We need a four-axis palletizing arm for bag and carton plants. They want one arm standing between two lines, reaching every pallet around it and stacking without tilting the load. It has to carry 180 kg, gripper included, at 3200 mm from the waist axis, and swing 180° each way. I'd like at least 90°/s at the waist, 85°/s on the two arm axes and 250°/s at the gripper, and it should come back to the same spot within ±0.5 mm.

It bolts to a concrete floor, on a patch no bigger than 1000 x 850 mm, and may weigh 1150 kg because some sites put it on a raised slab. The air is dusty and gets splashed, so IP54. Supply is three-phase 380 V, 11 kVA, through our separate control cabinet. Grippers bolt to an ISO 9409-1-125-6-M10 face and need compressed air plus twelve 24 V wires close to the wrist. If the power fails, the arm must hold its load, and someone must be able to free any one axis from the outside with the drives dead.

We'd build 300 a year and I want the arm, without cabinet, at €24,000 or less in parts and labour. We're a robot builder with our own machine shop and buy rough metal in. Two limits: our boring head stops at 100 mm diameter, and final assembly is two fitters with a crane, so nothing should need a crowd around it.

---

## Keeping the load level

Four driven axes are waist, shoulder, elbow and flange. The load must stay level while both arms swing, so something has to cancel their rotation.

| Choice | Taken | Alternative | Why it loses |
|---|---|---|---|
| Levelling | two parallelograms in series | driven wrist pitch | It must hold 180 x 9.81 x 0.27 = 477 N m from payload alone, more than the flange drive's 390. That means a fifth servo and a larger reducer to buy |
| Elbow drive | at the elbow | at the shoulder, with crank and rod | It would save 84 x 9.81 x 1.28 = 1.05 kN m, but needs another crank, rod and two heavy pivots beside the levelling rod and balancer |
| Shoulder weight | gas balancer | larger drive | 12 kN m needs 12,000 / (183 x 0.85) = 77 N m from the motor; the 7.5 kW size gives 48 |
| Links | steel castings | weldments | 300 sets a year carry the patterns, while welded boxes with this many bosses need much fitting and welding labour |

The lengths are 300 + 1280 + 1350 + 270 = 3200 mm. A bowed rear rod ties the turntable's post to a triangle at the elbow, and a straight upper rod ties the triangle to the wrist housing.

The upper rod works hardest with the forearm raised 17°. Its lever is then 419 x sin 16.3° = 118 mm. Payload and wrist weight ask about 0.64 kN m, so the rod carries 5.4 kN. Raising the forearm further would shorten this lever quickly.

## What each drive must give

| Axis | Need | Rated / peak, kN m | Motor speed at rated axis speed |
|---|---|---|---|
| Waist | 3800 kg m² x 1.75 rad/s² = 6.6 kN m at full reach | 3.9 / 9.8 | 100°/s x 162.4 = 2707 rpm |
| Shoulder | about 12 kN m, less 4.8 from the balancer | 7.0 / 16.6 | 95°/s x 183 = 2898 rpm |
| Elbow | about 4 kN m; payload alone 1.77 kN x 1.35 m = 2.4 | 4.7 / 11.8 | 104°/s x 159 = 2756 rpm |
| Flange | 31 kg m² for a 1.2 x 0.8 m layer; rated torque reaches 290°/s in 0.4 s | 0.39 / 1.0 | 290°/s x 81 = 3915 rpm |

The large motors run to 3000 rpm and the small one to 4500. Waist and elbow use the same type of 5.5 kW servo. The 7.5 kW shoulder servo has the same flange and shaft, so one type of input shaft serves shoulder and elbow. This helps the cost aim.

## The balancer and the bearing it tilts

A 40 mm rod at 180 bar pushes with 18 MPa x 1257 mm² = 22.6 kN. Compressed, it gives 25 kN on a lever of about 190 mm, or 4.8 kN m.

It lies 110 mm outside the shoulder reducer's output face and so tilts that reducer's main bearing: 25 x 0.367 = 9.2 kN m on the bearing's rating lever. I place it as near as the arm's foot allows. With all loads added, the bearing takes an estimated 14.4 of 15 kN m. The controller therefore holds waist acceleration to 100°/s² at full reach. A margin of 4 % is too thin for an estimate: a lighter forearm must widen it, and the sum be done again.

## A full turn at the waist

The waist reducer is hollow. Its motor stands 165 mm off the axis and drives a 112-tooth gear through a 20-tooth pinion. The harness rises through a 72 mm tube and lies below in a slack loop that takes the turn.

A fixed stop of the same width as the one used would cost (20 + 18) / 286 rad = 7.6° on each side. A lever that the turntable's peg swings aside gives back the full ±180°. It meets a buffer 1.2° beyond.

## Pieces, and what their processes ask

| Pieces | Material | Process | Demand on the shape |
|---|---|---|---|
| Base, turntable, post, both arms, triangle, rods, wrist housing | cast steel | sand casting, milling | mostly 1.5° draft, 4 mm stock, core openings |
| Rod pins, triangle and wrist shafts, balancer pins | 42CrMo4 | turning, grinding | relief grooves beside ground seats |
| Gears and input shafts | 16MnCr5 | turning, hobbing | run-out for the keyway tool |
| Caps, covers, spacers, tool flange | C45 | turning | simple bar sections |
| Plates and lids | mild steel S235 | laser cutting, powder coating | flat; only the conduit bracket is bent |

Most large reducer seats are beyond the 100 mm boring head. Where a main reducer must line up with its motor or gear, both seats are ground in one holding. The base and wrist housing have wide bores that line up no gear, so they are milled, with 0.2 mm clearance.

The lower arm is a closed box about 205 mm deep with 12 mm walls; the forearm is 160 mm deep with 10 mm walls. Estimated peak stress in the turntable is 130 MPa against 300 MPa yield, still to be tested. That leaves out fatigue over the stacking cycles, which must be calculated for every casting.

## Rod pivots without play

Plain bushes would be cheaper, but their running clearance goes straight into the gripper's angle. Each rod end has two 32008 taper roller bearings back to back, with a spacer ground to set preload. All four ends share one pin, washer, cap and seal.

## Wiring, air and dead drives

One hybrid conduit carries elbow and wrist leads, an 8 mm air hose and twelve gripper cores into the forearm, where hose and cores end at a plate. Two heavy sockets, the air inlet and four brake-release buttons sit on the base's rear plate. Every motor has a spring-applied brake. On the cabinet's 24 V supply alone the buttons are dead in a full power cut, so the cabinet needs a 24 V battery of 7 Ah for them, which isn't in the design yet. It must feed the buttons and nothing else, so that a power cut still closes every brake. A brake draws 0.9 A at most, so a full charge could hold one open for 7 / 0.9 = 7.8 h, less as the battery ages. The encoder batteries have their own lid, so cells can be changed with the box shut.

## Assembly and service

1. Build base, waist reducer and turntable on a stand, because some screws enter from below.
2. Add the waist motor, post, shoulder drive and lower arm. Pin the balancer in empty.
3. Hang the forearm with its reducer, then fit its motor and the wrist.
4. Slide on the rods and triangle, with bearing cups, back cones and seals loaded on the bench, then add spacers and front cones.
5. Fit the conduit, grease, charge the balancer and set the zeros with pins.

The large units are built aside, so two fitters and a crane can join them. The balancer must be discharged before a pin is drawn.

## Check against the brief

| Target | Verdict |
|---|---|
| 180 kg at 3200 mm | Reach met. Load to be tested: near 70° the shoulder holds an estimated 7.3 kN m. The motor gives 7.5, which is close for an estimate, so some of the weight that the castings must lose has to come off the forearm. The reducer's rated 7.0 is set by its life: the mean torque of a stacking cycle must be shown to stay below it |
| Load stays level | Met in nominal geometry by the two parallelograms, whose opposite sides are equal: 1280 and 444 mm, 1350 and 419 mm. The tilt from bore tolerances and the bowed rod's bending is still to be calculated |
| Waist ±180° | Met: the buffer is first touched at 181.2° |
| Speeds 90 / 85 / 250°/s | Missed by the shoulder at full load and reach, the rest to be tested: motors and ratios allow 100, 95 and 104, 290, and at full reach the waist needs 1 s to get there. But lifting the full load at 85°/s asks up to 7.3 kN m x 1.48 rad/s = 10.8 kW of the shoulder, nearly the whole supply before losses, and 10.8 / 0.85 = 12.7 kW with the reducer's, which is too much. The cabinet must cap its draw and take the rest of that peak from capacitors, sized with the acceleration and the losses of motor and drive; whether the 7.5 kW motor stays cool enough over a cycle must be checked |
| ±0.5 mm | To be tested |
| Floor 1000 x 850 mm | Met: 891 x 730 over the sockets' levers, without mating plugs. Eight M24 anchors hold it; their pull, and what a raised slab must bear, aren't worked out yet |
| 1150 kg | Missed: estimated groups add up to 1280 kg, 11 % over; the castings must lose those 130 kg, the weight that the stops asked for below will add, and a margin for the estimate, and their stress and the ±0.5 mm be worked out again |
| IP54 | To be tested |
| 380 V, 11 kVA | To be tested with those capacitors: the motors total 20.3 kW, so they can't all draw full power together |
| ISO gripper face, air, twelve wires | Met: 80 mm pilot and six M10 on 125 mm; air coupling and 12-pole socket about 310 mm before the wrist pivot |
| Holds on power loss | To be tested with the brakes at full load |
| Each axis freed from outside | Missed in a full power cut until the cabinet gets the buttons' own battery: four buttons free the axes one by one with the drives dead, but only while the 24 V supply is live |
| €24,000 | Not costed; parts and labour must be added up before release. Passive levelling, shared motors, like pivots and castings serve it |

The mechanical stops are meant for peak drive torque, at the shoulder 16.6 / 0.252 = 66 kN on a buffer cup, for which the blocks' screws and dowels need a sum. They don't bear a runaway: the waist at full speed holds ½ x 3800 x 1.75² = 5.8 kJ. The cabinet brakes before a range ends, and stops are renewed after a runaway. That isn't enough near people: waist, shoulder and elbow need stops with shock absorbers that halt the full load at full speed. Their stroke has to be worked out, and the harness must follow it. The model below has none of the changes named here and in the table; all of them hold up its release.

design.py (build123d, millimetres) builds the pieces and their assembly, and ends with product, the parts list, where each made piece names the folder of its shop programs. Its other words: bodies: what moves as one, the first standing still; joins: how the copies of a body hold; joints: a tree, each at 0 in the pose drawn; loops: pins that close a linkage; couples: gears, screws, belts and cables; followers: pushed along until they touch; cables: drawn only; order: each copy with the way it comes from, and how far; show: about six seconds of the product at work; stands: false if it is held, hung or bolted down; mounted: what a wall, door or bench holds; pushed: stays until it is moved on; slings: cloth or cord fast to two bodies; carries: the load of its use; yearly: how many are made in a year; spec: the ratings, loads, sizes and flows of such a product; drives: what moves each axis; tools: tool points with their payload. Part 1 of 5:

FILE: design.py
"""Links are drawn lying on their side: x to the rear, y up, z toward the side that carries the levelling rods
with z = 0 in the plane of the waist and flange axes. Round pieces have their axis along z."""
import contextlib
import functools
import math
from collections import defaultdict, namedtuple

from build123d import *


# ---------------------------------------------------------------- axes
SHOULDER_OUT, ARM, FOREARM, WRIST_OUT = 300, 1280, 1350, 270
SHOULDER_UP = 700
PAYLOAD = 180                           # kg
FLANGE_DOWN = 232                       # wrist pivot to tool face
FRONT_LEVER, REAR_LEVER = (-350, 230), (380, 230)    # short sides of the two levelling parallelograms
SHOULDER = (-SHOULDER_OUT, SHOULDER_UP)
ELBOW = (-SHOULDER_OUT, SHOULDER_UP + ARM)
WRIST = (-SHOULDER_OUT - FOREARM, SHOULDER_UP + ARM)
J1_RANGE, J2_RANGE, J3_RANGE, J4_RANGE = (-180, 180), (-41, 90), (-17, 115), (-360, 360)   # J3 counts from the horizontal

# ---------------------------------------------------------------- foundry and machine shop
# The castings are G20Mn5, normalised before they are machined (300 MPa yield); their routes leave the furnace out
DRAFT, STOCK, LEAD_IN = 1.5, 4, 1
PITCH = {3: 0.5, 4: 0.7, 5: 0.8, 6: 1, 8: 1.25, 10: 1.5, 12: 1.75, 16: 2}                    # ISO 261 coarse
TAP_DRILL = {3: 2.5, 4: 3.3, 5: 4.2, 6: 5, 8: 6.8, 10: 8.5, 12: 10.2, 16: 14}
CLEAR = {3: 3.4, 4: 4.5, 5: 5.5, 6: 6.6, 8: 9, 10: 11, 12: 13.5, 16: 17.5}                   # ISO 273 medium
HEAD_ROOM = {6: 11, 8: 15, 10: 18, 12: 20, 16: 26}                                           # DIN 974 counterbores
TOOLING_D = 6.6
DOWEL_D, DOWEL_L = 10, 24
MASTER_D = 8                                     # a pin of this size passes through two holes, one on each side of a main axis, only at its zero
SEAL_CORD, SEAL_GROOVE = 3, (4, 2.3)             # O-rings, and the width and depth of their grooves
# A polyurethane buffer stands in a steel cup (outside, bore, floor, height), whose rim takes over when it is squeezed by a quarter. So the stops bear the drives' peak torque;
# the energy of an arm at full speed is left to the brakes, which the cabinet's stop circuit closes before a range ends.
BUFFER, BUFFER_CUP = (30, 12), (44, 36, 3, 12)

# ---------------------------------------------------------------- levelling rods and their four like pivots
EYE_R, EYE_W, EYE_GAP = 55, 70, 3
LUG_FACE = 140                                   # faces of the post's and the wrist's lugs
ROD_FACE = LUG_FACE + EYE_GAP + EYE_W
TRIANGLE_FACE = ROD_FACE + EYE_GAP + EYE_W
ROD_BEARING = (40, 68, 19, 14.5)                 # 32008 X to ISO 355: bore, outside, width, width of its cup
ROD_SEAL, ROD_SHOULDER = (50, 72, 8), 61         # DIN 3760; the bore of the shoulder between the two cups
ROD_SPACER, CAP_D, CAP_T, CAP_SPIGOT, CAP_PCD = 6, 90, 4, 10, 78
ROD_SEAT = CAP_T + CAP_SPIGOT + 2 * ROD_BEARING[2] + ROD_SPACER
WASHER_D, WASHER_T = 50, 9
BOW, BOW_W, BOW_T, BOW_PADS, BOW_PAD_D = 177, 90, 56, (87, 452), 50
UPPER_W, UPPER_T, UPPER_PAD_PITCH, UPPER_PAD_D = 54, 42, 289, 32
ROD_FLANGE, ROD_WEB = 11, 12

# ---------------------------------------------------------------- bought drives, to their catalogue sizes
Motor = namedtuple("Motor", "square pcd pilot pilot_l bolt shaft shaft_l key flange stator brake cap cap_d plug")
MAIN_MOTOR = Motor(180, 200, 114.3, 3.2, 12, 35, 79, (10, 8, 50), 22, 285, 65, 55, 112, (40, 80))        # 5.5 kW, 35 N m at 21 A, 3000 rpm at most; plug M40
SHOULDER_MOTOR = MAIN_MOTOR._replace(stator=280, brake=45, cap=45)                                       # 7.5 kW, 48 N m at 26 A, on the same flange and shaft
WRIST_MOTOR = Motor(130, 145, 110, 5, 8, 22, 50, (6, 6, 32), 14, 115, 45, 32, 84, (23, 63))              # 1.8 kW, 6 N m at 5 A, 4500 rpm at most; plug M23
MOTOR_RINGS = {MAIN_MOTOR: 127, WRIST_MOTOR: 117}                                          # bores of the O-rings under their flanges
# flange diameter, its depth behind the output face and thickness, bolt circle, count and size, pilot, length, output diameter, its pilot, ratio
Reducer = namedtuple("Reducer", "flange back thick pcd count bolt pilot length output spigot ratio")
J2_REDUCER = Reducer(395, 18, 32, 374, 24, 12, 353, 170, 290, 100, 183)                   # RV-700N class
J3_REDUCER = Reducer(325, 22, 28, 305, 24, 12, 284, 130, 266, 100, 159)                   # RV-500N class
J4_REDUCER = Reducer(164, 10, 12, 147, 16, 6, 130, 62, 118, 40, 81)                       # RV-42N class
J1_FLANGE, J1_PCD, J1_BOLTS, J1_PILOT, J1_OUTPUT, J1_OUTPUT_PCD, J1_HOLLOW, J1_RATIO = 480, 450, 18, 420, 380, 350, 86, 29   # hollow, RV-400C class
J1_SEAL = (J1_OUTPUT, 410, 15)                                                            # both ends of its output lie in the open, and each has a shaft seal
GEAR_MODULE, PINION_TEETH, GEAR_TEETH = 2.5, 20, 112

# ---------------------------------------------------------------- base
FOOT, FOOT_T, FOOT_NOTCH, ANCHOR_D = 730, 32, 14, 26
SOLE_RELIEF, SOLE_PAD, EDGE_RELIEF = 3, 150, 8   # the base stands on four machined pads, and its edges are relieved between them
FLOOR_D, FLOOR_SEAT, FLOOR_PCD = 616, 9, 596     # the plate that shuts the bell from below, and on which the harness lies
HATCH_AT, HATCH_LEAN = (283, 102), 26            # a hand hole in the bell's far side
BASE_TOP, CONE_FOOT_R = 230, 305
BOX_X, BOX_W, BOX_TOP, TUNNEL_W, TUNNEL_BLEND = 490, 380, 197, 300, 10
BOX_WINDOW, BOX_WINDOW_Z = (308, 118), 100
BULKHEAD, BULKHEAD_T, HARNESS_AT, HARNESS_BORE = 312, 12, (-50, 60), 72      # the wall that shuts the connector box off from the base's bell
GASKET_W, GASKET_T, GASKET_SEAT = 12, 6, 4.2     # a foam strip, squeezed by 30 % in the window's rebate
EARTH_AT, EARTH_FACE = (-60, 150), 326
STOP_PIVOT, PEG_R, PEG_D, PEG_SHANK = (382, 0), 286, 40, (36, 44)
LEVER_T, LEVER_HUB, LEVER_REACH, LEVER_TIP, LEVER_NOSE = 40, 34, 110, 18, 83      # radii at the pivot and at the nose; the nose's height
# The lever meets a buffer, so far from its pivot, 1.2 degrees past the waist's range, and the buffer's cup at the end of its swing, 2.4 degrees past it.
# It is long and swings little, so that the peg pushes it back from wherever it was left: from the buffer it would lock only at a friction of 0.9
LEVER_SWING, LEVER_BUFFER = 27, 60
LEVER_PIN_D, LEVER_PIN_DEEP, LEVER_BUSH_D, LEVER_WASHER = 40, 45, 44, (17, 50, 3)
BOX_ROOF, STOP_ROOF = 13, 29                     # the roof is thicker under the lever and its blocks
WAIST_MASTER, WAIST_DRAIN = (266, 118), 167      # the place of the waist's mastering holes; the height of its reducer's drain

# ---------------------------------------------------------------- turntable and post
DECK_LOW, DECK_TOP, DECK_R, HUB_R, HUB_TOP = 297, 355, 312, 210, 385
GEAR_ROOM_R, GEAR_ROOM_TOP, TUBE_MOUTH, TOWER_TOP = 156, 343, 368, 430
J1_LOW, J1_NOTCH = 140, 22
HOUSING_R, HOUSING_FACE, HOUSING_BACK = 216, 68, -117
J2_OUTPUT, J2_MOTOR_FACE = 78, -129              # levels of the shoulder reducer's output face and of its motor's flange
MOTOR_WALL, CUP_PILOT, RING_CONE = 14, 36, 3     # a cup is bored until its core has widened past the bore, and a cone of 30 degrees leads an O-ring in
MOTOR_THREAD, MOTOR_BOSS = 21, 32                # the motors' screws end in blind bosses, so that no hole opens into the grease
SIDE_FACE, SIDE_T, PLATFORM = 305, 22, 700
BALANCER_PIN, BALANCER_ANCHOR, BALANCER_MID = (-192, 27), (258, 561), 188      # on the lower arm; on the turntable
BALANCER_D, BALANCER_EYE_W, PIN_D = 100, 63, 40
# The balancer lies as close to the shoulder reducer as the arm's foot lets it, since its push tilts that reducer's bearing.
# Barrel and hollow rod hold 2.2 l of nitrogen: 22.6 kN at 180 bar; with the arm level 25 kN and 4.8 kN m. The stops end the travel at 198
BALANCER_ROD_D, BALANCER_STROKE, BALANCER_KN = 40, 204, 22.6
# Each eye lies between its pin's shoulder and a bush, well clear of the fork's cast faces
FORK_GAP, EYE_ROOM, PIN_SHANK, PIN_HEAD, BUSH_D, BUSH_L = 74, BALANCER_EYE_W + 1, 50, 58, 48, 36
PIN_SEAT, BUSH_FLOOR = BALANCER_MID + 80.5, BALANCER_MID - EYE_ROOM / 2 - BUSH_L
POST = (SHOULDER[0] + REAR_LEVER[0], SHOULDER[1] + REAR_LEVER[1])

# ---------------------------------------------------------------- lower arm
WALL = 12
ARM_FAR, ARM_NEAR, ARM_PAD, ARM_PARTING = 92, 297, 300, 105
FOOT_DISC_R, FOOT_RECESS_R, FOOT_FLOOR, FOOT_RIM, COLLAR_TOP = 186, 153, J2_OUTPUT + 36, J2_OUTPUT + 50, BALANCER_MID - BALANCER_D / 2 - 6
HEAD_R, HEAD_RECESS_R, HEAD_FLOOR, HEAD_FACE, SHELF = 162, 143, 145, 200, 1146
J3_OUTPUT, CHEEK_INSIDE = 95, 268
CLAMP_PLATE, CLAMP_PLATES = (72, 200), ((-19, 375), (-19, 878))
SERVICE_COVER, SERVICE_HOLE, SERVICE_AT = (108, 132), (72, 96, 14), (-64, 668)
SERVICE_SCREW_PITCH = (SERVICE_COVER[0] - 16, SERVICE_COVER[1] - 16)
SADDLE_PITCH, SADDLE_ROWS, CONDUIT_D = 52, (88, 29), 26
FOOT_MASTER, HEAD_MASTER = (-219, -84), (-184, 0)                    # mastering holes, from the shoulder and from the elbow

# ---------------------------------------------------------------- forearm, triangle, wrist
FORE_HALF, FORE_WALL, FORE_ROOT_R, FORK_FACE, FORK_INSIDE, FORK_R = 80, 10, 184, 98, 58, 60
FORE_WINDOW, FORE_WINDOW_AT = (160, 68), (-575, 61)
HUB_D, HUB_BACK, TRIANGLE_BEARING, TRIANGLE_SPACER = 140, 192, (60, 95, 23, 17.5), 14      # 32012 X
WRIST_BEARING, WRIST_SEAL, NECK_HALF, COLLAR_PILOT = (50, 80, 20, 15.5), (60, 80, 7), 52, 3      # 32010 X and DIN 3760
CUP_R, CUP_LOW, CUP_BORE, ADAPTER_D, ADAPTER_H = 121, -90, 166, 204, 75


# ================================================================ drawing aids
def plus(a, b):
    return tuple(p + q for p, q in zip(a, b))


def polar(r, angle, about=(0, 0)):
    return (about[0] + r * math.cos(math.radians(angle)), about[1] + r * math.sin(math.radians(angle)))


def circle_of(d, count, start=0, about=(0, 0)):
    """Places evenly spaced on a pitch circle."""
    return [polar(d / 2, start + 360 * k / count, about) for k in range(count)]


def groups_of(d, count, step, start):
    """A cycloidal reducer's output holes: three groups, one between each two crankshafts."""
    return [polar(d / 2, start + 120 * g + step * (k - (count - 1) / 2)) for g in range(3) for k in range(count)]


def grid_of(w, h, about=(0, 0)):
    return [plus(about, (i * w / 2, j * h / 2)) for i, j in ((-1, -1), (1, -1), (1, 1), (-1, 1))]


def bends(*points):
    """The inner corners (x, y, radius) of a counter-clockwise run, as the centres and radii of their arcs; a hollow corner's radius is negative."""
    arcs = []
    for before, (x, y, r), after in zip(points, points[1:], points[2:]):
        a, b = Vector(x - before[0], y - before[1]).normalized(), Vector(after[0] - x, after[1] - y).normalized()
        turn = math.atan2(a.cross(b).Z, a.dot(b))
        r = math.copysign(r, turn)
        centre = Vector(x, y) - a * (r * math.tan(turn / 2)) + Vector(-a.Y, a.X) * r
        arcs.append((centre.X, centre.Y, r))
    return arcs


def rounded(*corners):
    """The same for a closed outline."""
    return bends(corners[-1], *corners, corners[0])


def oblong(w, h, r, about=(0, 0)):
    return [(*p, r) for p in grid_of(w - 2 * r, h - 2 * r, about)]


def contour(arcs, inset=0.0, z=0.0):
    """The closed line round arcs (x, y, radius) and along their common tangents, drawn in by inset."""
    arcs = [(Vector(x, y, z), r - inset) for x, y, r in arcs]
    if len(arcs) == 1:
        return Wire.make_circle(arcs[0][1], Plane(arcs[0][0]))
    normals = [math.atan2((q - p).Y, (q - p).X) - math.acos((r - s) / (q - p).length) for (p, r), (q, s) in zip(arcs, arcs[1:] + arcs[:1])]
    on = lambda k, angle: arcs[k][0] + Vector(math.cos(angle), math.sin(angle)) * arcs[k][1]
    edges = []
    for k, (_, r) in enumerate(arcs):
        start, end = normals[k - 1], normals[k]
        sweep = (end - start) % math.tau if r > 0 else -((start - end) % math.tau)
        edges += [Edge.make_three_point_arc(on(k, start), on(k, start + sweep / 2), on(k, end)), Edge.make_line(on(k, end), on((k + 1) % len(arcs), end))]
    return Wire(edges)


def drafted(arcs, low, high, parting=None, edges=(0, 0), inset=0.0, draft=DRAFT, on=Plane.XY):
    """A cast body of that outline from low to high: widest at the parting, drafted away from it, its lower and upper edge rounded."""
    parting = low if parting is None else parting
    levels = sorted({low, high, min(max(parting, low), high)})
    widest = min(abs(z - parting) for z in levels)
    body = Solid.make_loft([contour(arcs, inset + (abs(z - parting) - widest) * math.tan(math.radians(draft)), z) for z in levels], ruled=True)
    for r, end in zip(edges, (0, -1)):
        if r:
            body = body.fillet(r, body.edges().group_by(Axis.Z)[end])
    return body.moved(on.location)


def hollow(arcs, floor, mouth, radius=4, **more):
    """A cast pocket, widest at its mouth, with a rounded floor."""
    return drafted(arcs, min(floor, mouth), max(floor, mouth), mouth, (radius, 0) if floor < mouth else (0, radius), draft=2 * DRAFT, **more)


def prism(arcs, low, high, on=Plane.XY, inset=0.0):
    return Solid.extrude(Face(contour(arcs, inset, low)), (0, 0, high - low)).moved(on.location)


def upright(x=0, z=0):
    """For what stands on a link: z of this plane is the link's y, and its y the link's -z."""
    return Plane((x, 0, z), (1, 0, 0), (0, 1, 0))


def section(points):
    """Half section (radius, z) of a round piece, ready to revolve."""
    return Plane.XZ * Face(Wire.make_polygon(points))


def turned(points, on=Plane.XY):
    return Solid.revolve(section(points), 360, Axis.Z).moved(on.location)


def band(inner, outer, low, high, edge=0.0):
    """Half section of a ring between two diameters, its edges broken."""
    a, b = inner / 2, outer / 2
    if not edge:
        return [(a, low), (b, low), (b, high), (a, high)]
    return [(a + edge, low), (b - edge, low), (b, low + edge), (b, high - edge), (b - edge, high), (a + edge, high), (a, high - edge), (a, low + edge)]


# ---------------------------------------------------------------- machined features: each lies on a plane whose z points out of the metal
Facing = namedtuple("Facing", "name on at d inner over", defaults=(0, STOCK + 2))       # a pad faced down to the plane, inside a circle
Flat = namedtuple("Flat", "name on at w h over", defaults=(STOCK + 2,))                 # the same inside a rectangle
Seat = namedtuple("Seat", "name on at d depth cored start fit cone", defaults=(0, 0, True, 0))   # a bore from start to depth, opened from a cored hole; cone: an O-ring's lead-in
Drilled = namedtuple("Drilled", "name on at d depth sink over", defaults=(None, 0))      # sink: (diameter, depth) of a counterbore, (diameter, None) of a countersink
Tapped = namedtuple("Tapped", "name on at m depth over fine", defaults=(0, 0))          # fine: the pitch, if it is not the usual one
Reamed = namedtuple("Reamed", "name on at d depth")
MILL_R = 10


def side(out, level):
    """The plane that faces along an axis, at that coordinate."""
    normal = Vector(*((axis == out[1]) * (1 if out[0] == "+" else -1) for axis in "XYZ"))
    return Plane(Vector(*((axis == out[1]) * level for axis in "XYZ")), (0, 1, 0) if out[1] == "X" else (1, 0, 0), normal)


def spot(on, place):
    """A place on such a plane, given by the piece's other two coordinates in their order; None is the plane's origin."""
    if place is None:
        return on.origin
    rest = iter(place)
    return Vector(*(o if abs(n) > 0.5 else next(rest) for o, n in zip(on.origin, on.z_dir)))


def point_of(d):
    """Length of a drill's point: carbide drills, and high-speed steel above 25 mm."""
    return d / 2 / math.tan(math.radians((140 if d <= 25 else 118) / 2))


def pitch_of(f):
    return f.fine or PITCH[f.m]


def tap_drill(f):
    return f.m - f.fine if f.fine else TAP_DRILL[f.m]


def drill_depth(f):
    return f.depth + 3 * pitch_of(f) if isinstance(f, Tapped) else f.depth + 0.5 if isinstance(f, Reamed) else f.depth


def swept(f):
    """The room that a feature's tools clear, about the z axis."""
    if isinstance(f, Flat):
        return Solid.extrude(Face(contour(oblong(f.w, f.h, MILL_R))), (0, 0, f.over))
    if isinstance(f, Facing):
        return turned(band(f.inner, f.d, 0, f.over))
    if isinstance(f, Seat):
        r, lead = f.d / 2, f.cone or LEAD_IN * (f.fit and f.start <= 10)
        mouth = [(r, -f.start - lead), (r + lead * math.tan(math.radians(30 if f.cone else 45)), -f.start)] if lead else [(r, -f.start)]
        return turned([(0, -f.depth), (r, -f.depth), *mouth, (0, -f.start)])
    deep = drill_depth(f)
    if isinstance(f, Tapped):
        core = tap_drill(f) / 2
        return turned([(0, -deep - point_of(2 * core)), (core, -deep), (core, -f.depth), (f.m / 2, -f.depth), (f.m / 2, f.over), (0, f.over)])
    if isinstance(f, Reamed):
        core = f.d / 2 - 0.1
        return turned([(0, -deep - point_of(2 * core)), (core, -deep), (core, -f.depth), (f.d / 2, -f.depth), (f.d / 2, -0.5), (f.d / 2 + 0.5, 0), (0, 0)])
    r, (wide, sunk) = f.d / 2, f.sink or (f.d, 0)
    mouth = [(r, r - wide / 2), (wide / 2, 0)] if sunk is None else [(r, -sunk), (wide / 2, -sunk), (wide / 2, f.over)] if f.sink else [(r, f.over)]
    return turned([(0, -deep - point_of(f.d)), (r, -deep), *mouth, (0, mouth[-1][1])])


def tooling(out, face, places, depth):
    """Holes by which a casting is screwed to the machine's table, and hung for painting"""
    return Drilled("tooling holes", side(out, face), places, TOOLING_D, depth)


def ring_seat(name, out, face, at, motor):
    """The groove of the O-ring that seals under a motor's flange."""
    (width, depth), middle = SEAL_GROOVE, MOTOR_RINGS[motor] + SEAL_CORD
    return Facing(name, side(out, face).offset(-depth), [at], middle + width, middle - width, depth + 0.2)


def cut(features):
    """Takes each feature, at each of its places, from the piece that is being built."""
    add([room.moved(Plane(spot(f.on, p), f.on.x_dir, f.on.z_dir).location) for f in features for room in [swept(f)] for p in f.at], mode=Mode.SUBTRACT)


# ================================================================ levelling rods
def boss(at, face, r=EYE_R, width=EYE_W, parting=None):
    """A pivot's boss, with stock on both faces."""
    return drafted([(*at, r + 0.5)], face - width - STOCK, face + STOCK, face - width / 2 if parting is None else parting)


def bearing_bores(name, at, near, far, bearing, shoulder, rib, seal, start):
    """Seats for two taper roller bearings back to back, their cups against a shoulder of that bore between the depths rib; and for the seal behind them."""
    width = (near.origin - far.origin).length
    return [Seat(f"{name} front seat", near, at, bearing[1], rib[0], start=start),
            Seat(f"{name} shoulder", near, at, shoulder, rib[1] + 1, start=rib[0], fit=False),
            Seat(f"{name} seal seat", far, at, seal[1], seal[2]),
            Seat(f"{name} back seat", far, at, bearing[1], width - rib[1], start=seal[2])]


def bearing_eye(at, face):
    """A rod's pivot, with the recess and the screws of its cap."""
    near, far, rib = side("+Z", face), side("-Z", face - EYE_W), CAP_T + CAP_SPIGOT + ROD_BEARING[2]
    return [Facing("eye face", near, at, 2 * EYE_R + 6),
            Seat("cap recess", near, at, CAP_D + 0.5, CAP_T, fit=False),
            Facing("eye back", far, at, 2 * EYE_R + 6),
            *bearing_bores("eye", at, near, far, ROD_BEARING, ROD_SHOULDER, (rib, rib + ROD_SPACER), ROD_SEAL, CAP_T),
            Tapped("cap screws", side("+Z", face - CAP_T), [p for a in at for p in circle_of(CAP_PCD, 4, 45, a)], 4, 10)]


def balancer_bores(at):
    """A fork's two bores, bored in line: the near one for the pin, the far one for its bush."""
    inside = BALANCER_MID - FORK_GAP / 2
    return [Reamed("balancer pin bore", side("+Z", PIN_SEAT), [at], PIN_SHANK, PIN_SEAT - inside - FORK_GAP + 2),
            Reamed("balancer bush bore", side("+Z", inside), [at], BUSH_D, inside - BUSH_FLOOR)]


def pin_lug(at, face):
    """The bore in which a rod pin is drawn up against its collar."""
    near, far = side("+Z", face), side("-Z", face - EYE_W)
    return [Facing("lug face", near, at, 2 * EYE_R + 6),
            Seat("pin bore", near, at, ROD_BEARING[0], EYE_W - WASHER_T + 1),
            Facing("lug back", far, at, 2 * EYE_R + 6),
            Seat("washer recess", far, at, WASHER_D + 2, WASHER_T, fit=False)]


ROD_MID = ROD_FACE - EYE_W / 2
BOW_R = (ARM ** 2 / 4 + BOW ** 2) / (2 * BOW)
BOW_CENTRE = (BOW - BOW_R, ARM / 2)


def bow_angle(y):
    return math.degrees(math.asin((y - ARM / 2) / BOW_R))


def bow_strip(start, end, width, r):
    """Outline of a stretch of the bowed rod between two angles."""
    outer, inner, half = BOW_R + width / 2, BOW_R - width / 2, (end - start) / 2
    ends = math.degrees(r / BOW_R)
    corner = lambda radius, angle: (*polar(radius, angle, BOW_CENTRE), r)
    belly = lambda radius, sign: (*polar(0.02 * radius / math.cos(math.radians(half - ends)), start + half, BOW_CENTRE), sign * 0.98 * radius)
    return [corner(outer - r, start + ends), belly(outer, 1), corner(outer - r, end - ends), corner(inner + r, end - ends), belly(inner, -1), corner(inner + r, start + ends)]


@functools.cache
def rear_rod_casting():
    pads = [bow_angle(y) for y in (*BOW_PADS, ARM - BOW_PADS[1], ARM - BOW_PADS[0])]
    land = math.degrees((BOW_PAD_D / 2 + 13) / BOW_R)
    with BuildPart() as rod:
        add(drafted(bow_strip(bow_angle(0), bow_angle(ARM), BOW_W, 12), ROD_MID - BOW_T / 2, ROD_MID + BOW_T / 2, ROD_MID, (4, 4)))
        for way in (1, -1):
            face = ROD_MID + way * BOW_T / 2
            add([hollow(bow_strip(a + land, b - land, BOW_W - 2 * ROD_FLANGE, 10), ROD_MID + way * ROD_WEB / 2, face + way) for a, b in zip(pads, pads[1:])], mode=Mode.SUBTRACT)
        add([drafted([(*polar(BOW_R, a, BOW_CENTRE), BOW_PAD_D / 2 + 1)], ROD_MID - BOW_T / 2 - 3, ROD_MID + BOW_T / 2 + 3, ROD_MID, (2, 2)) for a in pads])
        add([boss(at, ROD_FACE) for at in ((0, 0), (0, ARM))])
    return rod.part


BOW_GATE = polar(BOW_R, bow_angle(BOW_PADS[1]), BOW_CENTRE)
REAR_ROD_TOOLING = tooling("+Z", ROD_MID + ROD_WEB / 2, [polar(BOW_R + dr, bow_angle(y), BOW_CENTRE) for y in (150, ARM - 150) for dr in (-16, 16)], ROD_WEB + 2)
EYE_VENT = Plane((*polar(EYE_R + 0.5, 140), ROD_MID - 1), (0, 0, 1), (*polar(1, 140), 0))
REAR_ROD_CUTS = bearing_eye([(0, 0)], ROD_FACE) + pin_lug([(0, ARM)], ROD_FACE) + [
    REAR_ROD_TOOLING, Facing("gate", side("+Z", ROD_MID + BOW_T / 2 + 2), [BOW_GATE], BOW_PAD_D + 6, over=11),
    Tapped("vent plug", EYE_VENT, [None], 5, 7), Drilled("vent", EYE_VENT, [None], 3, 27)]


def make_rear_rod():
    with BuildPart() as rod:
        add(rear_rod_casting())
        cut(REAR_ROD_CUTS)
    return rod.part


@functools.cache
def upper_rod_casting():
    pads = [-FOREARM / 2 + k * UPPER_PAD_PITCH for k in range(-2, 3)]
    r = UPPER_W / 2 - ROD_FLANGE + 1
    land = UPPER_PAD_D / 2 + 10 + r
    with BuildPart() as rod:
        add(drafted(oblong(FOREARM, UPPER_W, 10, (-FOREARM / 2, 0)), ROD_MID - UPPER_T / 2, ROD_MID + UPPER_T / 2, ROD_MID, (4, 4)))
        for way in (1, -1):
            face = ROD_MID + way * UPPER_T / 2
            add([hollow([(a + land, 0, r), (b - land, 0, r)], ROD_MID + way * ROD_WEB / 2, face + way) for a, b in zip(pads, pads[1:])], mode=Mode.SUBTRACT)
        add([drafted([(x, 0, UPPER_PAD_D / 2 + 1)], ROD_MID - UPPER_T / 2 - 3, ROD_MID + UPPER_T / 2 + 3, ROD_MID, (2, 2)) for x in pads])
        add([boss(at, ROD_FACE) for at in ((0, 0), (-FOREARM, 0))])
    return rod.part


UPPER_GATE = (-FOREARM / 2, 0)
UPPER_ROD_TOOLING = tooling("+Z", ROD_MID + ROD_WEB / 2, [(-FOREARM / 2 + way * x, 0) for x in (345, 525) for way in (-1, 1)], ROD_WEB + 2)
UPPER_ROD_CUTS = bearing_eye([(-FOREARM, 0)], ROD_FACE) + pin_lug([(0, 0)], ROD_FACE) + [UPPER_ROD_TOOLING, Facing("gate", side("+Z", ROD_MID + UPPER_T / 2 + 2), [UPPER_GATE], UPPER_PAD_D + 6, over=18)]


def make_upper_rod():
    with BuildPart() as rod:
        add(upper_rod_casting())
        cut(UPPER_ROD_CUTS)
    return rod.part


# ================================================================ base (drawn upright)
ANCHORS = [(i * a, j * b) for i in (-1, 1) for j in (-1, 1) for a, b in ((320, 240), (240, 320))]      # eight M24 anchors
BOX_SCREWS = [(y, BOX_WINDOW_Z + way * 77) for y in (-159, -53, 53, 159) for way in (-1, 1)]

BOX_FACE, STOP_SEAT, MASTER_TOP = BOX_X - 4, BOX_TOP + 6, BOX_TOP + 48
SOLE_PADS = grid_of(FOOT - SOLE_PAD - 8, FOOT - SOLE_PAD - 8)
BASE_TOOLING = tooling("+Z", BASE_TOP, circle_of(J1_PCD, J1_BOLTS // 2, 5), 66)


HATCH = Plane((0, *HATCH_AT), (0, *polar(1, 90 + HATCH_LEAN)), (0, *polar(1, HATCH_LEAN)))
FLOOR_SCREWS = circle_of(FLOOR_PCD, 6, 30)
LEVER_TAPER = math.degrees(math.asin((LEVER_HUB - LEVER_TIP) / LEVER_REACH))


def stop_frame(way):
    """At the foot of a block that stops the waist's lever: x along the lever's flank at the end of its swing, y toward it from the block's face."""
    along = Vector(polar(1, 180 - way * (LEVER_SWING - LEVER_TAPER)))
    lever = Plane((*STOP_PIVOT, BOX_TOP - 6), along, (0, 0, 1))
    return Plane(lever.from_local_coords((LEVER_BUFFER, -way * (LEVER_HUB + BUFFER_CUP[3] - 0.2))), along * way, (0, 0, 1))


STOP_BLOCK, STOP_FRAMES = (60, 44, 56), [stop_frame(way) for way in (-1, 1)]
STOP_FACES = [Plane(f.location * Rot(1 - 90, 0, 0) * Pos(0, BOX_TOP - 6 - STOP_SEAT - LEVER_T / 2)) for f in STOP_FRAMES]


def base_bodies():
    half, notch = FOOT / 2, FOOT / 2 - FOOT_NOTCH
    quarter = [(half, -190, 12), (notch, -165, 12), (notch, 165, 12), (half, 190, 12), (half, half - 50, 40), (half - 50, half, 40)]
    foot = drafted(rounded(*[(*Vector(x, y).rotate(Axis.Z, a).to_tuple()[:2], r) for a in (0, 90, 180, 270) for x, y, r in quarter]), SOLE_RELIEF, FOOT_T, edges=(0, 4))
    with BuildPart() as cone:
        with BuildSketch(Plane.XZ):
            with BuildLine():
                Polyline((J1_FLANGE / 2 + 2, 196), (J1_FLANGE / 2, BASE_TOP + STOCK), (0, BASE_TOP + STOCK), (0, 10), (CONE_FOOT_R + 2, 10), (CONE_FOOT_R, 50))
                RadiusArc((CONE_FOOT_R, 50), (J1_FLANGE / 2 + 2, 196), 420)
            make_face()
            fillet(vertices().filter_by_position(Axis.Y, FOOT_T, BOX_TOP), 30)
        revolve(axis=Axis.Z)
    tunnel = [(100, -TUNNEL_W / 2, 12), (335, -TUNNEL_W / 2, 20), (375, -BOX_W / 2, 16), (BOX_X, -BOX_W / 2, 8)]
    box = drafted(rounded(*tunnel, *[(x, -y, r) for x, y, r in tunnel[::-1]]), SOLE_RELIEF, BOX_TOP, edges=(0, 5), draft=1)
    with BuildPart() as bell:
        add(cone.part)
        add(box)
        fillet(bell.edges(Select.NEW).filter_by_position(Axis.Z, 11, BOX_TOP + 1), TUNNEL_BLEND)
    return foot, bell.part


def base_room():
    """The core: inside the cone, the tunnel and the connector box."""
    bell = turned([(0, -40), (CONE_FOOT_R - 21, -40), (CONE_FOOT_R - 20, SOLE_RELIEF), (CONE_FOOT_R - 22, 48), (252, 105), (231, 165), (226, 184), (J1_PILOT / 2 - STOCK, 194), (J1_PILOT / 2 - STOCK - 1, BASE_TOP + 40), (0, BASE_TOP + 40)])
    inner = [(150, -TUNNEL_W / 2 + 15, 10), (340, -TUNNEL_W / 2 + 15, 20), (380, -BOX_W / 2 + 16, 14), (BOX_X - 17, -BOX_W / 2 + 16, 8)]
    tunnel = drafted(rounded(*inner, *[(x, -y, r) for x, y, r in inner[::-1]]), 14, BOX_TOP - BOX_ROOF, edges=(3, 3), draft=1)
    tunnel -= [prism(oblong(BOX_W, 2 * BOX_TOP, 5, (0, BOX_WINDOW_Z)), BULKHEAD - BULKHEAD_T, BULKHEAD, Plane.YZ), drafted([(*EARTH_AT, 13)], BULKHEAD - 1, EARTH_FACE, on=Plane.YZ),
               drafted([(*STOP_PIVOT, 36)], STOP_SEAT - LEVER_PIN_DEEP - 10, BOX_TOP, BOX_TOP, (6, 0)),
               drafted(oblong(136, 240, 30, (STOP_PIVOT[0] - 14, 0)), BOX_TOP - STOP_ROOF, BOX_TOP, BOX_TOP, (8, 0))]
    opening = oblong(*BOX_WINDOW, 12, (0, BOX_WINDOW_Z))
    window = [prism(opening, BOX_X - 30, BOX_X + 10, Plane.YZ), prism(opening, BOX_FACE - GASKET_SEAT, BOX_X + 10, Plane.YZ, -GASKET_W),
              prism([(*HARNESS_AT, HARNESS_BORE / 2)], BULKHEAD - BULKHEAD_T - 5, BULKHEAD + 5, Plane.YZ), prism(oblong(*SERVICE_HOLE), -45, 0, HATCH)]
    rear = drafted(oblong(60, BOX_W + 30, 8, (BOX_X + 26, 0)), -20, BOX_TOP + 15, SOLE_RELIEF, draft=1) + Solid.make_box(20, BOX_W + 10, BOX_TOP + 10, Plane((BOX_X - 4, -BOX_W / 2 - 5, -2)))
    return bell + tunnel + window + rear


@functools.cache
def base_outside():
    with BuildPart() as base:
        add(base_bodies())
        add(drafted(oblong(40, BOX_W + 30, 8, (FOOT / 2 - 21, 0)), SOLE_RELIEF, FOOT_T - 1, edges=(0, 3)))
        add([drafted(oblong(30, 162, 4, (FOOT_NOTCH + 12 - FOOT / 2, 0)), SOLE_RELIEF, FOOT_T - 1, edges=(0, 3)).rotate(Axis.Z, a) for a in (-90, 0, 90)])
        add([drafted(oblong(*STOP_BLOCK[:2], 5, (0, -STOP_BLOCK[1] / 2)), 0, STOP_BLOCK[2], edges=(0, 2), draft=1, on=frame) for frame in STOP_FRAMES])
        add(drafted([(*STOP_PIVOT, LEVER_HUB)], BOX_TOP - 6, STOP_SEAT + STOCK))
        add(drafted(oblong(SERVICE_COVER[1] + 12, 110, 6, (0, 258)), FOOT_T - 4, 156) - prism(oblong(200, 200, 5), 0, 100, HATCH))
        add(drafted([(*WAIST_MASTER, 12)], BOX_TOP - 6, MASTER_TOP, edges=(0, 2)))
        add([drafted(oblong(SOLE_PAD, SOLE_PAD, 66, p), -STOCK, SOLE_RELIEF, SOLE_RELIEF) for p in SOLE_PADS])
    return base.part


@functools.cache
def base_casting():
    with BuildPart() as base:
        add(base_outside())
        add(base_room(), mode=Mode.SUBTRACT)
    return base.part


BASE_CUTS = [
    Flat("sole", side("-Z", 0), SOLE_PADS, SOLE_PAD + 4, SOLE_PAD + 4, STOCK + 1),
    Flat("edge relief", side("-Z", EDGE_RELIEF), [(0, way * (FOOT / 2 - 8)) for way in (-1, 1)], 360, 44, EDGE_RELIEF - SOLE_RELIEF + 1),
    Flat("edge relief", side("-Z", EDGE_RELIEF), [(8 - FOOT / 2, 0)], 44, 360, EDGE_RELIEF - SOLE_RELIEF + 1),
    Facing("floor plate seat", side("-Z", FLOOR_SEAT), [(0, 0)], FLOOR_D + 4, FLOOR_D - 60, FLOOR_SEAT - SOLE_RELIEF + 1),
    Tapped("floor plate screws", side("-Z", FLOOR_SEAT), FLOOR_SCREWS, 6, 16),
    *[Tapped("hatch screws", Plane(HATCH.location * Pos(*p)), [None], 5, 17) for p in grid_of(*SERVICE_SCREW_PITCH)],
    Facing("gate", side("+Z", BASE_TOP + STOCK), [(-J1_PCD / 2, 0)], 39, over=18),
    Facing("reducer face", side("+Z", BASE_TOP), [(0, 0)], J1_FLANGE + 6, J1_PILOT - 20),
    Seat("reducer pilot", side("+Z", BASE_TOP), [(0, 0)], J1_PILOT, 42, J1_PILOT - 2 * STOCK),
    Tapped("reducer screws", side("+Z", BASE_TOP), circle_of(J1_PCD, J1_BOLTS, 5), 16, 27),
    Facing("stop lever seat", side("+Z", STOP_SEAT), [STOP_PIVOT], 2 * LEVER_HUB + 4),
    Seat("lever pin bore", side("+Z", STOP_SEAT), [STOP_PIVOT], LEVER_PIN_D, LEVER_PIN_DEEP),
    *[Tapped("buffer studs", face, [None], 8, 14) for face in STOP_FACES],
    Reamed("mastering hole", side("+Z", MASTER_TOP), [WAIST_MASTER], MASTER_D, 20),
    Drilled("drain hole", side("+Y", 262), [(0, WAIST_DRAIN)], 14, 36),
    Drilled("anchor holes", side("+Z", FOOT_T), ANCHORS, ANCHOR_D, FOOT_T + 2),
    Reamed("floor dowels", side("+Z", FOOT_T), [(-330, 0), (0, 330)], 20, FOOT_T + 1),
    Tapped("connector plate screws", side("+X", BOX_FACE), BOX_SCREWS, 6, 19, 1),
    Tapped("earth screw", side("+X", EARTH_FACE), [EARTH_AT], 6, 12, 1),
    BASE_TOOLING]


def make_base():
    with BuildPart() as base:
        add(base_casting())
        cut(BASE_CUTS)
    return base.part


# ================================================================ turntable
TOWER_ANGLE = -50
GEAR_CENTRES = GEAR_MODULE * (PINION_TEETH + GEAR_TEETH) / 2
TOWER = polar(GEAR_CENTRES, TOWER_ANGLE)                 # (x, z) of the waist motor
J1_OUTPUT_SCREWS = groups_of(J1_OUTPUT_PCD, 5, 15, TOWER_ANGLE + 60)
J1_DOWEL, DECK_MASTER = polar(J1_OUTPUT_PCD / 2, TOWER_ANGLE + 240), (WAIST_MASTER[0], -WAIST_MASTER[1])
POST_SCREWS = grid_of(120, 28, (127, 40))
POST_DOWELS = [(105, 26), (149, 54)]
SIDE_PADS, PAD_FACE = [(-109, 329), (135, 329)], SIDE_FACE + 6      # two on each side take the fork-lift brackets
SHOULDER_LUG, LUG_POCKET, SHOULDER_STOPS = HOUSING_FACE + 2, 32, (21, 196)      # these lugs meet the buffers 1 degree beyond the shoulder's range
INNER_LUG = BUSH_FLOOR - 24
CABLE_PLATE, CABLE_PLATE_AT = (174, 76), (26, 474)
J2_SEAT = J2_OUTPUT - J2_REDUCER.back - J2_REDUCER.thick
DRUM_R, FLANGE_BACK = J2_REDUCER.pilot / 2 + 16, J2_SEAT - 40
J2_CUP_R = J2_REDUCER.pilot / 2 + 0.5            # the core stands 7 clear of the reducer's body


def stop_lug(about, angle, inner, outer, low, high, near_pocket=True):
    """A lug that a buffer meets, with a pocket in its sides."""
    on = Plane((*about, 0), (*polar(1, angle), 0), (0, 0, 1))
    lug = drafted(rounded((inner - 25, -40, 8), (outer, -29, 10), (outer, 29, 10), (inner - 25, 40, 8)), low, high, 0, (3, 3), on=on)
    pocket = oblong(outer - inner - 16, 38, 7, ((inner + outer) / 2 - 3, 0))
    lug -= hollow(pocket, -6, low - 1, 3, on=on)
    return lug - hollow(pocket, high - LUG_POCKET, high + 1, 3, on=on) if near_pocket else lug


def motor_bosses(about, face):
    return [drafted([(*p, 14)], face, face + MOTOR_BOSS, edges=(0, 2)) for p in circle_of(MAIN_MOTOR.pcd, 4, 45, about)]


def cored_pilot(r, seat):
    """A cup's core narrows toward the reducer's seat, to leave stock in the pilot."""
    return [(r.pilot / 2 + 0.5, seat - CUP_PILOT + 2), (r.pilot / 2 - STOCK, seat - CUP_PILOT + 8), (r.pilot / 2 - STOCK, seat + STOCK)]


def housing_outline():
    return [(*SHOULDER, HOUSING_R)] + bends((-500, 615), (-388, 392, 70), (-292, 338, 20), (-104, 338, 20), (-104, 640))


def turntable_rooms():
    """Cores: under the deck with the gear room; the shoulder reducer's cup; the box below it."""
    under = turned([(0, 250), (DECK_R + 25, 250), (DECK_R + 25, DECK_LOW), (DECK_R - 15, DECK_LOW), (DECK_R - 17, DECK_TOP - 22), (DECK_R - 24, DECK_TOP - 15), (HUB_R + 6, DECK_TOP - 11), (HUB_R - 1, DECK_TOP - 18),
                    (HUB_R - 3, DECK_LOW - STOCK), (GEAR_ROOM_R, DECK_LOW - STOCK), (GEAR_ROOM_R + 1, GEAR_ROOM_TOP - 6), (GEAR_ROOM_R + 8, GEAR_ROOM_TOP + 1), (HUB_R - 28, GEAR_ROOM_TOP + 4), (HUB_R - 22, GEAR_ROOM_TOP + 14), (HUB_R - 30, GEAR_ROOM_TOP + 25),
                    (84, GEAR_ROOM_TOP + 25), (78, GEAR_ROOM_TOP + 6),
                    (58, GEAR_ROOM_TOP + 6), (57, TUBE_MOUTH - STOCK - 1), (37, TUBE_MOUTH - STOCK), (37, HUB_TOP + 30), (0, HUB_TOP + 30)], upright())
    pinion = turned([(0, 260), (30.5, 260), (30.5, 345), (52, 385), (53, TOWER_TOP + 30), (0, TOWER_TOP + 30)], upright(*TOWER))
    cup = turned([(0, J2_MOTOR_FACE - 45), (51, J2_MOTOR_FACE - 45), (53, J2_MOTOR_FACE + MOTOR_WALL), (96, J2_MOTOR_FACE + MOTOR_WALL), (100, HOUSING_BACK + 18), (J2_CUP_R - 8, HOUSING_BACK + 18), (J2_CUP_R, HOUSING_BACK + 26),
                  *cored_pilot(J2_REDUCER, J2_SEAT), (196, J2_SEAT + STOCK), (197, HOUSING_FACE + 5), (194, HOUSING_FACE + 45), (0, HOUSING_FACE + 45)], Plane((*SHOULDER, 0))) - motor_bosses(SHOULDER, J2_MOTOR_FACE)
    box = drafted(rounded((-452, 560, 8), (-374, 404, 40), (-304, 360, 12), (-120, 360, 10), (-120, 600, 8)), HOUSING_BACK + 22, HOUSING_FACE - 32, 0, (5, 5))
    box -= turned([(0, -150), (DRUM_R + 3, -150), (DRUM_R + 3, FLANGE_BACK - 10), (HOUSING_R - 5, FLANGE_BACK + 12), (HOUSING_R - 5, HOUSING_FACE + 10), (0, HOUSING_FACE + 10)], Plane((*SHOULDER, 0)))
    box -= turned([(0, DECK_LOW), (HUB_R + 1, DECK_LOW), (HUB_R - 3, HUB_TOP - 9), (HUB_R - 12, HUB_TOP - 1), (0, HUB_TOP - 1)], upright())
    windows = [drafted(oblong(82, 60, 28, (-268, 458)), HOUSING_BACK - 40, HOUSING_FACE + 40, 0),
               prism(oblong(62, 76, 30), -25, 4, Plane((-418, 452, HOUSING_FACE - 90), (0, 0, 1), (-0.89, -0.45, 0)))]
    return under + pinion, cup, box + windows


def bridge():
    """Ties the balancer's fork straight to the shoulder housing: a top plate on a slanting web, with a haunch at the housing. Its depth is"""
    plate = rounded((-122, 92, 4), (-122, -60, 4), (-68, -60, 50), (4, -129, 30), (70, -129, 4), (70, -11, 4), (14, -11, 90), (-84, 80, 60))
    web = rounded((-118, -30, 4), (-118, -59, 4), (-68, -59, 50), (4, -128, 30), (60, -128, 4), (60, -104, 4), (16, -104, 30), (-60, -30, 50))
    haunch = rounded((-124, 560, 8), (-84, 606, 60), (-56, 610, 12), (-44, 696, 12), (-80, 704, 45), (-82, 775, 8), (-124, 775, 8))
    return [prism(plate, PLATFORM - 26, PLATFORM - 3, upright()), prism(web, 604, PLATFORM - 10, upright()), drafted(haunch, FLANGE_BACK + 2, HOUSING_FACE - 4, 0, (6, 6))]


def fork_wall():
    """The wall behind pillar and side plate, with the window through which the balancer reaches its fork"""
    wall = rounded((12, 340, 4), (SIDE_FACE - 6, 349, 4), (SIDE_FACE - 6, 671, 4), (150, 671, 20), (120, 690, 4), (12, 690, 4))
    return prism(wall, -201, -179, Plane.ZY) - prism(oblong(132, 152, 54, (BALANCER_MID, 570)), -210, -170, Plane.ZY)


@functools.cache
def turntable_outside():
    anchor = [(*BALANCER_ANCHOR, 44)]
    with BuildPart() as table:
        # deck, hub and the waist motor's tower
        add(turned([(0, DECK_LOW - STOCK - 2), (DECK_R, DECK_LOW - STOCK - 2), (DECK_R, DECK_TOP - 8), (DECK_R - 2, DECK_TOP - 3), (DECK_R - 8, DECK_TOP), (HUB_R + 6, DECK_TOP + 4), (HUB_R, DECK_TOP + 10),
                    (HUB_R - 2, HUB_TOP - 8), (HUB_R - 8, HUB_TOP - 2), (58, HUB_TOP - 2), (54, HUB_TOP + 6), (0, HUB_TOP + 6)], upright()))
        add(turned([(0, 345), (48, 345), (66, 378), (70, 396), (86, 408), (0, 408)], upright(*TOWER)))
        add(prism(oblong(MAIN_MOTOR.square + 2, MAIN_MOTOR.square + 2, 38), 404, TOWER_TOP + STOCK, upright(*TOWER).rotated((0, -TOWER_ANGLE, 0))))
        # the shoulder reducer's housing, slimmer behind the bolting flange
        shell = drafted(housing_outline(), HOUSING_BACK + 8, HOUSING_FACE, 0, (10, 6))
        shell -= hollow(oblong(560, 420, 20, (SHOULDER[0], 812)), FLANGE_BACK, HOUSING_BACK, 10)
        shell -= hollow(rounded((-470, 575, 8), (-372, 400, 50), (-296, 358, 10), (-80, 358, 8), (-80, 575, 8)), HOUSING_FACE - 14, HOUSING_FACE + 1) - prism([(*SHOULDER, HOUSING_R - 4)], 0, HOUSING_FACE + 10)
        add(shell)
        add(drafted([(*SHOULDER, DRUM_R + 2)], HOUSING_BACK + 4, FLANGE_BACK + 8, 0, (14, 0)))
        add(drafted([(*SHOULDER, 115)], J2_MOTOR_FACE - STOCK, HOUSING_BACK + 35, 0))
        add([stop_lug(SHOULDER, SHOULDER_STOPS[0], HOUSING_R, 278, FLANGE_BACK - 4, SHOULDER_LUG), stop_lug(SHOULDER, SHOULDER_STOPS[1], HOUSING_R, 270, FLANGE_BACK - 4, SHOULDER_LUG, near_pocket=False)])
        # bridge, pillar and platform for the post
        add(bridge())
        add(drafted(rounded((-116, 372, 5), (-24, 372, 5), (-24, 384, 5), (-92, 400, 60), (-106, 520, 3), (-116, 520, 3)), HOUSING_BACK + 12, HOUSING_BACK + 42, 0, (4, 4)))      # the housing's heel
        add(drafted(oblong(190, 30, 6, (127, PLATFORM + STOCK - 15)), 9, 132, 9, (0, 4)))
        add(drafted(oblong(34, 36, 10, (189, PLATFORM - 31)), 11, 114, 9))
        add(drafted(rounded((95, 345, 8), (199, 345, 8), (199, 680, 8), (10, 680, 8), (10, 604, 3), (95, 590, 70)), 109, 131, 112))
        # the balancer's fork, with the side plate and its ledge
        side_plate = rounded((-158, 347, 8), (202, 347, 8), (202, 444, 10), (240, 448, 8), (240, 673, 8), (60, 682, 240), (-162, 530, 190))
        add(drafted(side_plate, SIDE_FACE - SIDE_T, SIDE_FACE, edges=(0, 4)))
        add(drafted(oblong(352, 18, 5, (22, 358)), 150, SIDE_FACE - 4))
        add(drafted([(x, DECK_TOP - 4, 6) for x, _ in SIDE_PADS], SIDE_FACE - 12, SIDE_FACE + 4, edges=(0, 2)))
        add(prism(rounded((0, 345, 2), (96, 345, 2), (96, DECK_TOP + 1, 2), (22, DECK_TOP + 1, 45), (10, 430, 2), (0, 430, 2)), -9, 9, Plane((-146, 0, 286), (-0.7, 0, -0.72), (0.72, 0, -0.7))))
        add(fork_wall())
        lug = rounded((186, 478, 8), (240, 478, 20), (329, 561, 28), (240, 638, 20), (186, 638, 8))
        add([drafted(lug, SIDE_FACE - 28, SIDE_FACE - 3, edges=(0, 4)), drafted(lug, INNER_LUG, INNER_LUG + 30, edges=(0, 4))])
        add([drafted(anchor, BALANCER_MID + FORK_GAP / 2, SIDE_FACE - 10, SIDE_FACE), drafted(anchor, INNER_LUG + 10, BALANCER_MID - FORK_GAP / 2)])
        add([drafted(oblong(60, 60, 5, at), *sorted((way * 255, way * (PAD_FACE + STOCK))), 0) for at in SIDE_PADS for way in (1, -1)])
        add(drafted(oblong(116, 44, 21, plus(CABLE_PLATE_AT, (4, 0))), SIDE_FACE - SIDE_T - 2, SIDE_FACE + 2, SIDE_FACE + 2), mode=Mode.SUBTRACT)
    return table.part


@functools.cache
def turntable_casting():
    with BuildPart() as table:
        add(turntable_outside())
        add(turntable_rooms(), mode=Mode.SUBTRACT)
        add([drafted(arcs, DECK_LOW - STOCK, DECK_TOP - 9, DECK_TOP - 9, on=upright()) for arcs in ([(6 - PEG_R, way * 14, 30) for way in (-1, 1)], [(*WAIST_MASTER, 14.5)])])
    return table.part


GEAR_BEARING = (100, 125, 13)                    # 61820
GEAR_BEARING_LOW = GEAR_ROOM_TOP + 6
J1_PORTS = [polar(112, a) for a in (108, 128)]      # grease goes in here, and leaves below the reducer by the drain
TUBE_D, TUBE_PCD = 82, 106
TURNTABLE_TOOLING_Y = tooling("+Y", DECK_TOP + 3, [polar(262, a) for a in (-135, -120, -105, -90, -20, -8, 4, 16, 135, 147, 159)], 26)

TURNTABLE_TOOLING_Z = tooling("+Z", SHOULDER_LUG, [polar(244, a, SHOULDER) for a in SHOULDER_STOPS], SHOULDER_LUG + 8)
SIDE_TOOLING = tooling("+Z", SIDE_FACE, [plus(CABLE_PLATE_AT, p) for p in [(-70, 0), *[(x, way * 31) for x in (-46, 0, 46) for way in (-1, 1)]]], SIDE_T + 2)
J2_PORTS = circle_of(290, 2, 90, SHOULDER)
TURNTABLE_CUTS = [
    Seat("waist reducer seat", side("-Y", DECK_LOW - STOCK), [(0, 0)], J1_OUTPUT, STOCK, 2 * GEAR_ROOM_R),
    Seat("gear bearing seat", side("-Y", GEAR_BEARING_LOW), [(0, 0)], GEAR_BEARING[1], GEAR_BEARING[2], 114),
    Seat("cable tube mouth", side("-Y", GEAR_BEARING_LOW), [(0, 0)], GEAR_BEARING[1] - 9, TUBE_MOUTH - GEAR_BEARING_LOW, 74, GEAR_BEARING[2], fit=False),
    Seat("cable tube bore", side("-Y", TUBE_MOUTH), [(0, 0)], TUBE_D, HUB_TOP + 7 - TUBE_MOUTH, 74, cone=RING_CONE),
    Tapped("waist reducer screws", side("-Y", DECK_LOW), J1_OUTPUT_SCREWS, 16, 30),
    Facing("stop peg seat", side("-Y", DECK_LOW), [(-PEG_R, 0)], PEG_D + 14),
    Seat("stop peg bore", side("-Y", DECK_LOW), [(-PEG_R, 0)], *PEG_SHANK),
    Reamed("waist reducer dowel", side("-Y", DECK_LOW), [J1_DOWEL], DOWEL_D, 14),
    Reamed("waist mastering hole", side("-Y", DECK_LOW - STOCK), [DECK_MASTER], MASTER_D, DECK_TOP - DECK_LOW + 8),
    Drilled("way to the waist reducer's case screws", side("+Y", DECK_TOP + 10), [polar(J1_PCD / 2, -105)], 26, 30),
    Facing("waist motor face", side("+Y", TOWER_TOP), [TOWER], 230, 96),
    Seat("waist motor pilot", side("+Y", TOWER_TOP), [TOWER], MAIN_MOTOR.pilot, 9, 106),
    ring_seat("waist motor O-ring", "+Y", TOWER_TOP, TOWER, MAIN_MOTOR),
    Tapped("waist motor screws", side("+Y", TOWER_TOP), circle_of(MAIN_MOTOR.pcd, 4, TOWER_ANGLE + 45, TOWER), MAIN_MOTOR.bolt, 31),
    Flat("post seat", side("+Y", PLATFORM), [(127, 70)], 200, 136),
    Tapped("post screws", side("+Y", PLATFORM), POST_SCREWS, 16, 31),
    Reamed("post dowels", side("+Y", PLATFORM), POST_DOWELS, DOWEL_D, 14),
    Seat("shoulder reducer face", side("+Z", SHOULDER_LUG), [SHOULDER], J2_REDUCER.flange + 5, SHOULDER_LUG - J2_SEAT, J2_REDUCER.pilot - 2 * STOCK, fit=False),
    Seat("shoulder reducer pilot", side("+Z", J2_SEAT), [SHOULDER], J2_REDUCER.pilot, CUP_PILOT, J2_REDUCER.pilot - 2 * STOCK, cone=RING_CONE),
    Tapped("shoulder reducer screws", side("+Z", J2_SEAT), circle_of(J2_REDUCER.pcd, J2_REDUCER.count, 7.5, SHOULDER), J2_REDUCER.bolt, 22),
    Reamed("shoulder mastering hole", side("+Z", SHOULDER_LUG), [plus(SHOULDER, FOOT_MASTER)], MASTER_D, 24),
    *[f for out, way in (("+Z", 1), ("-Z", -1)) for f in (
        Flat("transport pads", side(out, way * PAD_FACE), SIDE_PADS, 90, 90),
        Tapped("transport threads", side(out, way * PAD_FACE), SIDE_PADS, 16, 24))],
    Seat("balancer pin recess", side("+Z", SIDE_FACE), [BALANCER_ANCHOR], PIN_HEAD + 0.5, SIDE_FACE - PIN_SEAT, fit=False),
    *balancer_bores(BALANCER_ANCHOR),
    Tapped("balancer pin set screw", side("+Y", BALANCER_ANCHOR[1] + 44), [(BALANCER_ANCHOR[0], PIN_SEAT - 22)], 10, 26),
    Tapped("cable plate screws", side("+Z", SIDE_FACE), grid_of(CABLE_PLATE[0] - 16, CABLE_PLATE[1] - 16, CABLE_PLATE_AT), 6, 14),
    Facing("shoulder motor face", side("-Z", J2_MOTOR_FACE), [SHOULDER], 234, 96),
    Seat("shoulder motor pilot", side("-Z", J2_MOTOR_FACE), [SHOULDER], MAIN_MOTOR.pilot, MOTOR_WALL + 1, 102),
    ring_seat("shoulder motor O-ring", "-Z", J2_MOTOR_FACE, SHOULDER, MAIN_MOTOR),
    Tapped("shoulder motor screws", side("-Z", J2_MOTOR_FACE), circle_of(MAIN_MOTOR.pcd, 4, 45, SHOULDER), MAIN_MOTOR.bolt, MOTOR_THREAD),
    Tapped("shoulder grease ports", side("-Z", HOUSING_BACK + 4), J2_PORTS, 10, 19, fine=1),
    Tapped("waist grease ports", side("+Y", HUB_TOP - 2), J1_PORTS, 10, 20, fine=1),
    TURNTABLE_TOOLING_Y, TURNTABLE_TOOLING_Z, SIDE_TOOLING]


def make_turntable():
    with BuildPart() as table:
        add(turntable_casting())
        cut(TURNTABLE_CUTS)
    return table.part


# ================================================================ post of the rear rod
POST_FOOT_T, POST_PARTING = 24, 105


@functools.cache
def post_casting():
    with BuildPart() as post:
        blade = [(*POST, 46)] + bends((34, 912), (54, 830, 200), (45, PLATFORM + 6, 9), (209, PLATFORM + 6, 9), (205, 850, 210), (112, 962))
        add(drafted(blade, 80, 127, POST_PARTING, (5, 5)))
        add(drafted(oblong(172, POST_FOOT_T + STOCK, 5, (127, PLATFORM + (POST_FOOT_T - STOCK) / 2)), 10, 129, POST_PARTING, (3, 0), draft=1))
        add(boss(POST, LUG_FACE, parting=POST_PARTING))
        slot = [(103, 846, 8)] + bends((95, 846), (112, 790, 200), (113, 730, 5), (144, 730, 5), (140, 800, 150), (110, 850))
        add([hollow(slot, POST_PARTING - 1, 128, 0, inset=-1), hollow(slot, POST_PARTING + 1, 79, 0, inset=-1)], mode=Mode.SUBTRACT)
    return post.part


POST_CUTS = pin_lug([POST], LUG_FACE) + [
    Flat("sole", side("-Y", PLATFORM), [(127, 70)], 184, 134),
    Drilled("foot screws", side("+Y", PLATFORM + POST_FOOT_T), POST_SCREWS, CLEAR[16], POST_FOOT_T + 6, (HEAD_ROOM[16], 4), 2),
    Reamed("dowels", side("-Y", PLATFORM), POST_DOWELS, DOWEL_D, 13)]


def make_post():
    with BuildPart() as post:
        add(post_casting())
        cut(POST_CUTS)
    return post.part


# ================================================================ lower arm
HEAD = (0, ARM)
FOOT_SCREWS, FOOT_SCREWS_INNER = groups_of(240, 7, 10.5, 4), groups_of(184, 2, 22, 4)
HEAD_SCREWS, HEAD_SCREWS_INNER = groups_of(236, 6, 12, 90), groups_of(180, 2, 22, 90)
FOOT_LUG = FOOT_FLOOR - 4
FOOT_RIBS = (64, 184, 304)                        # between the groups of screws
FOOT_DOWEL, HEAD_DOWEL = polar(120, FOOT_RIBS[1]), polar(118, 30)
FOOT_OUTLET, HEAD_OUTLET = polar(97, FOOT_RIBS[2]), polar(97, 270)     # grease goes in beside the motor, through the reducer, and out here
OUTLET_RING, OUTLET_SINK = (15, 2.5), (20, 1.9)
STUB_PCD, STUB_SPIGOT = 104, 50
STOP_SIZE, STOP_PITCH, STOP_DOWELS = (44, 80, 68), 40, 24      # a stop block: along the radius, across, high; the pitch of its screws and of its dowels
FOOT_STOP, HEAD_STOP = (252, 84), (217, -37)      # radius and angle about the shoulder and the elbow


def stop_screws(stop, about=(0, 0)):
    return [polar(way * STOP_PITCH / 2, stop[1] + 90, polar(*stop, about)) for way in (-1, 1)]


def stop_dowels(stop, about=(0, 0)):
    return circle_of(STOP_DOWELS, 2, stop[1], polar(*stop, about))


def column_outline(bottom=None):
    upper = bends((58, 200), (58, 790, 900), (44, SHELF, 32), (-178, SHELF, 32), (-199, 560, 3000), (-221, 165, 200), (-270, 70))
    return upper + (bottom or [(*BALANCER_PIN, 79), (-165, 178, 223)])


def scoop(depth=0):
    """The facet that gives the triangle's rear arm its room."""
    a, b, c = Vector(42, 965, ARM_NEAR), Vector(-40, SHELF, ARM_NEAR), Vector(50, SHELF, HEAD_FACE)
    normal = (c - a).cross(b - a).normalized()
    return Solid.make_box(900, 900, 200, Plane(a - normal * depth, (b - a).normalized(), normal).shift_origin(a - normal * depth)).moved(Location(-450 * (b - a).normalized() - 450 * normal.cross((b - a).normalized())))


def balancer_gap():
    """The room in which the balancer swings, between the foot's disc and its cheek."""
    return drafted(rounded((-238, -215, 20), (215, -215, 20), (215, 240, 20), (40, 180, 100), (-120, 172, 60), (-196, 130, 60), (-238, 46, 40)), ARM_PARTING, CHEEK_INSIDE, edges=(0, 8))
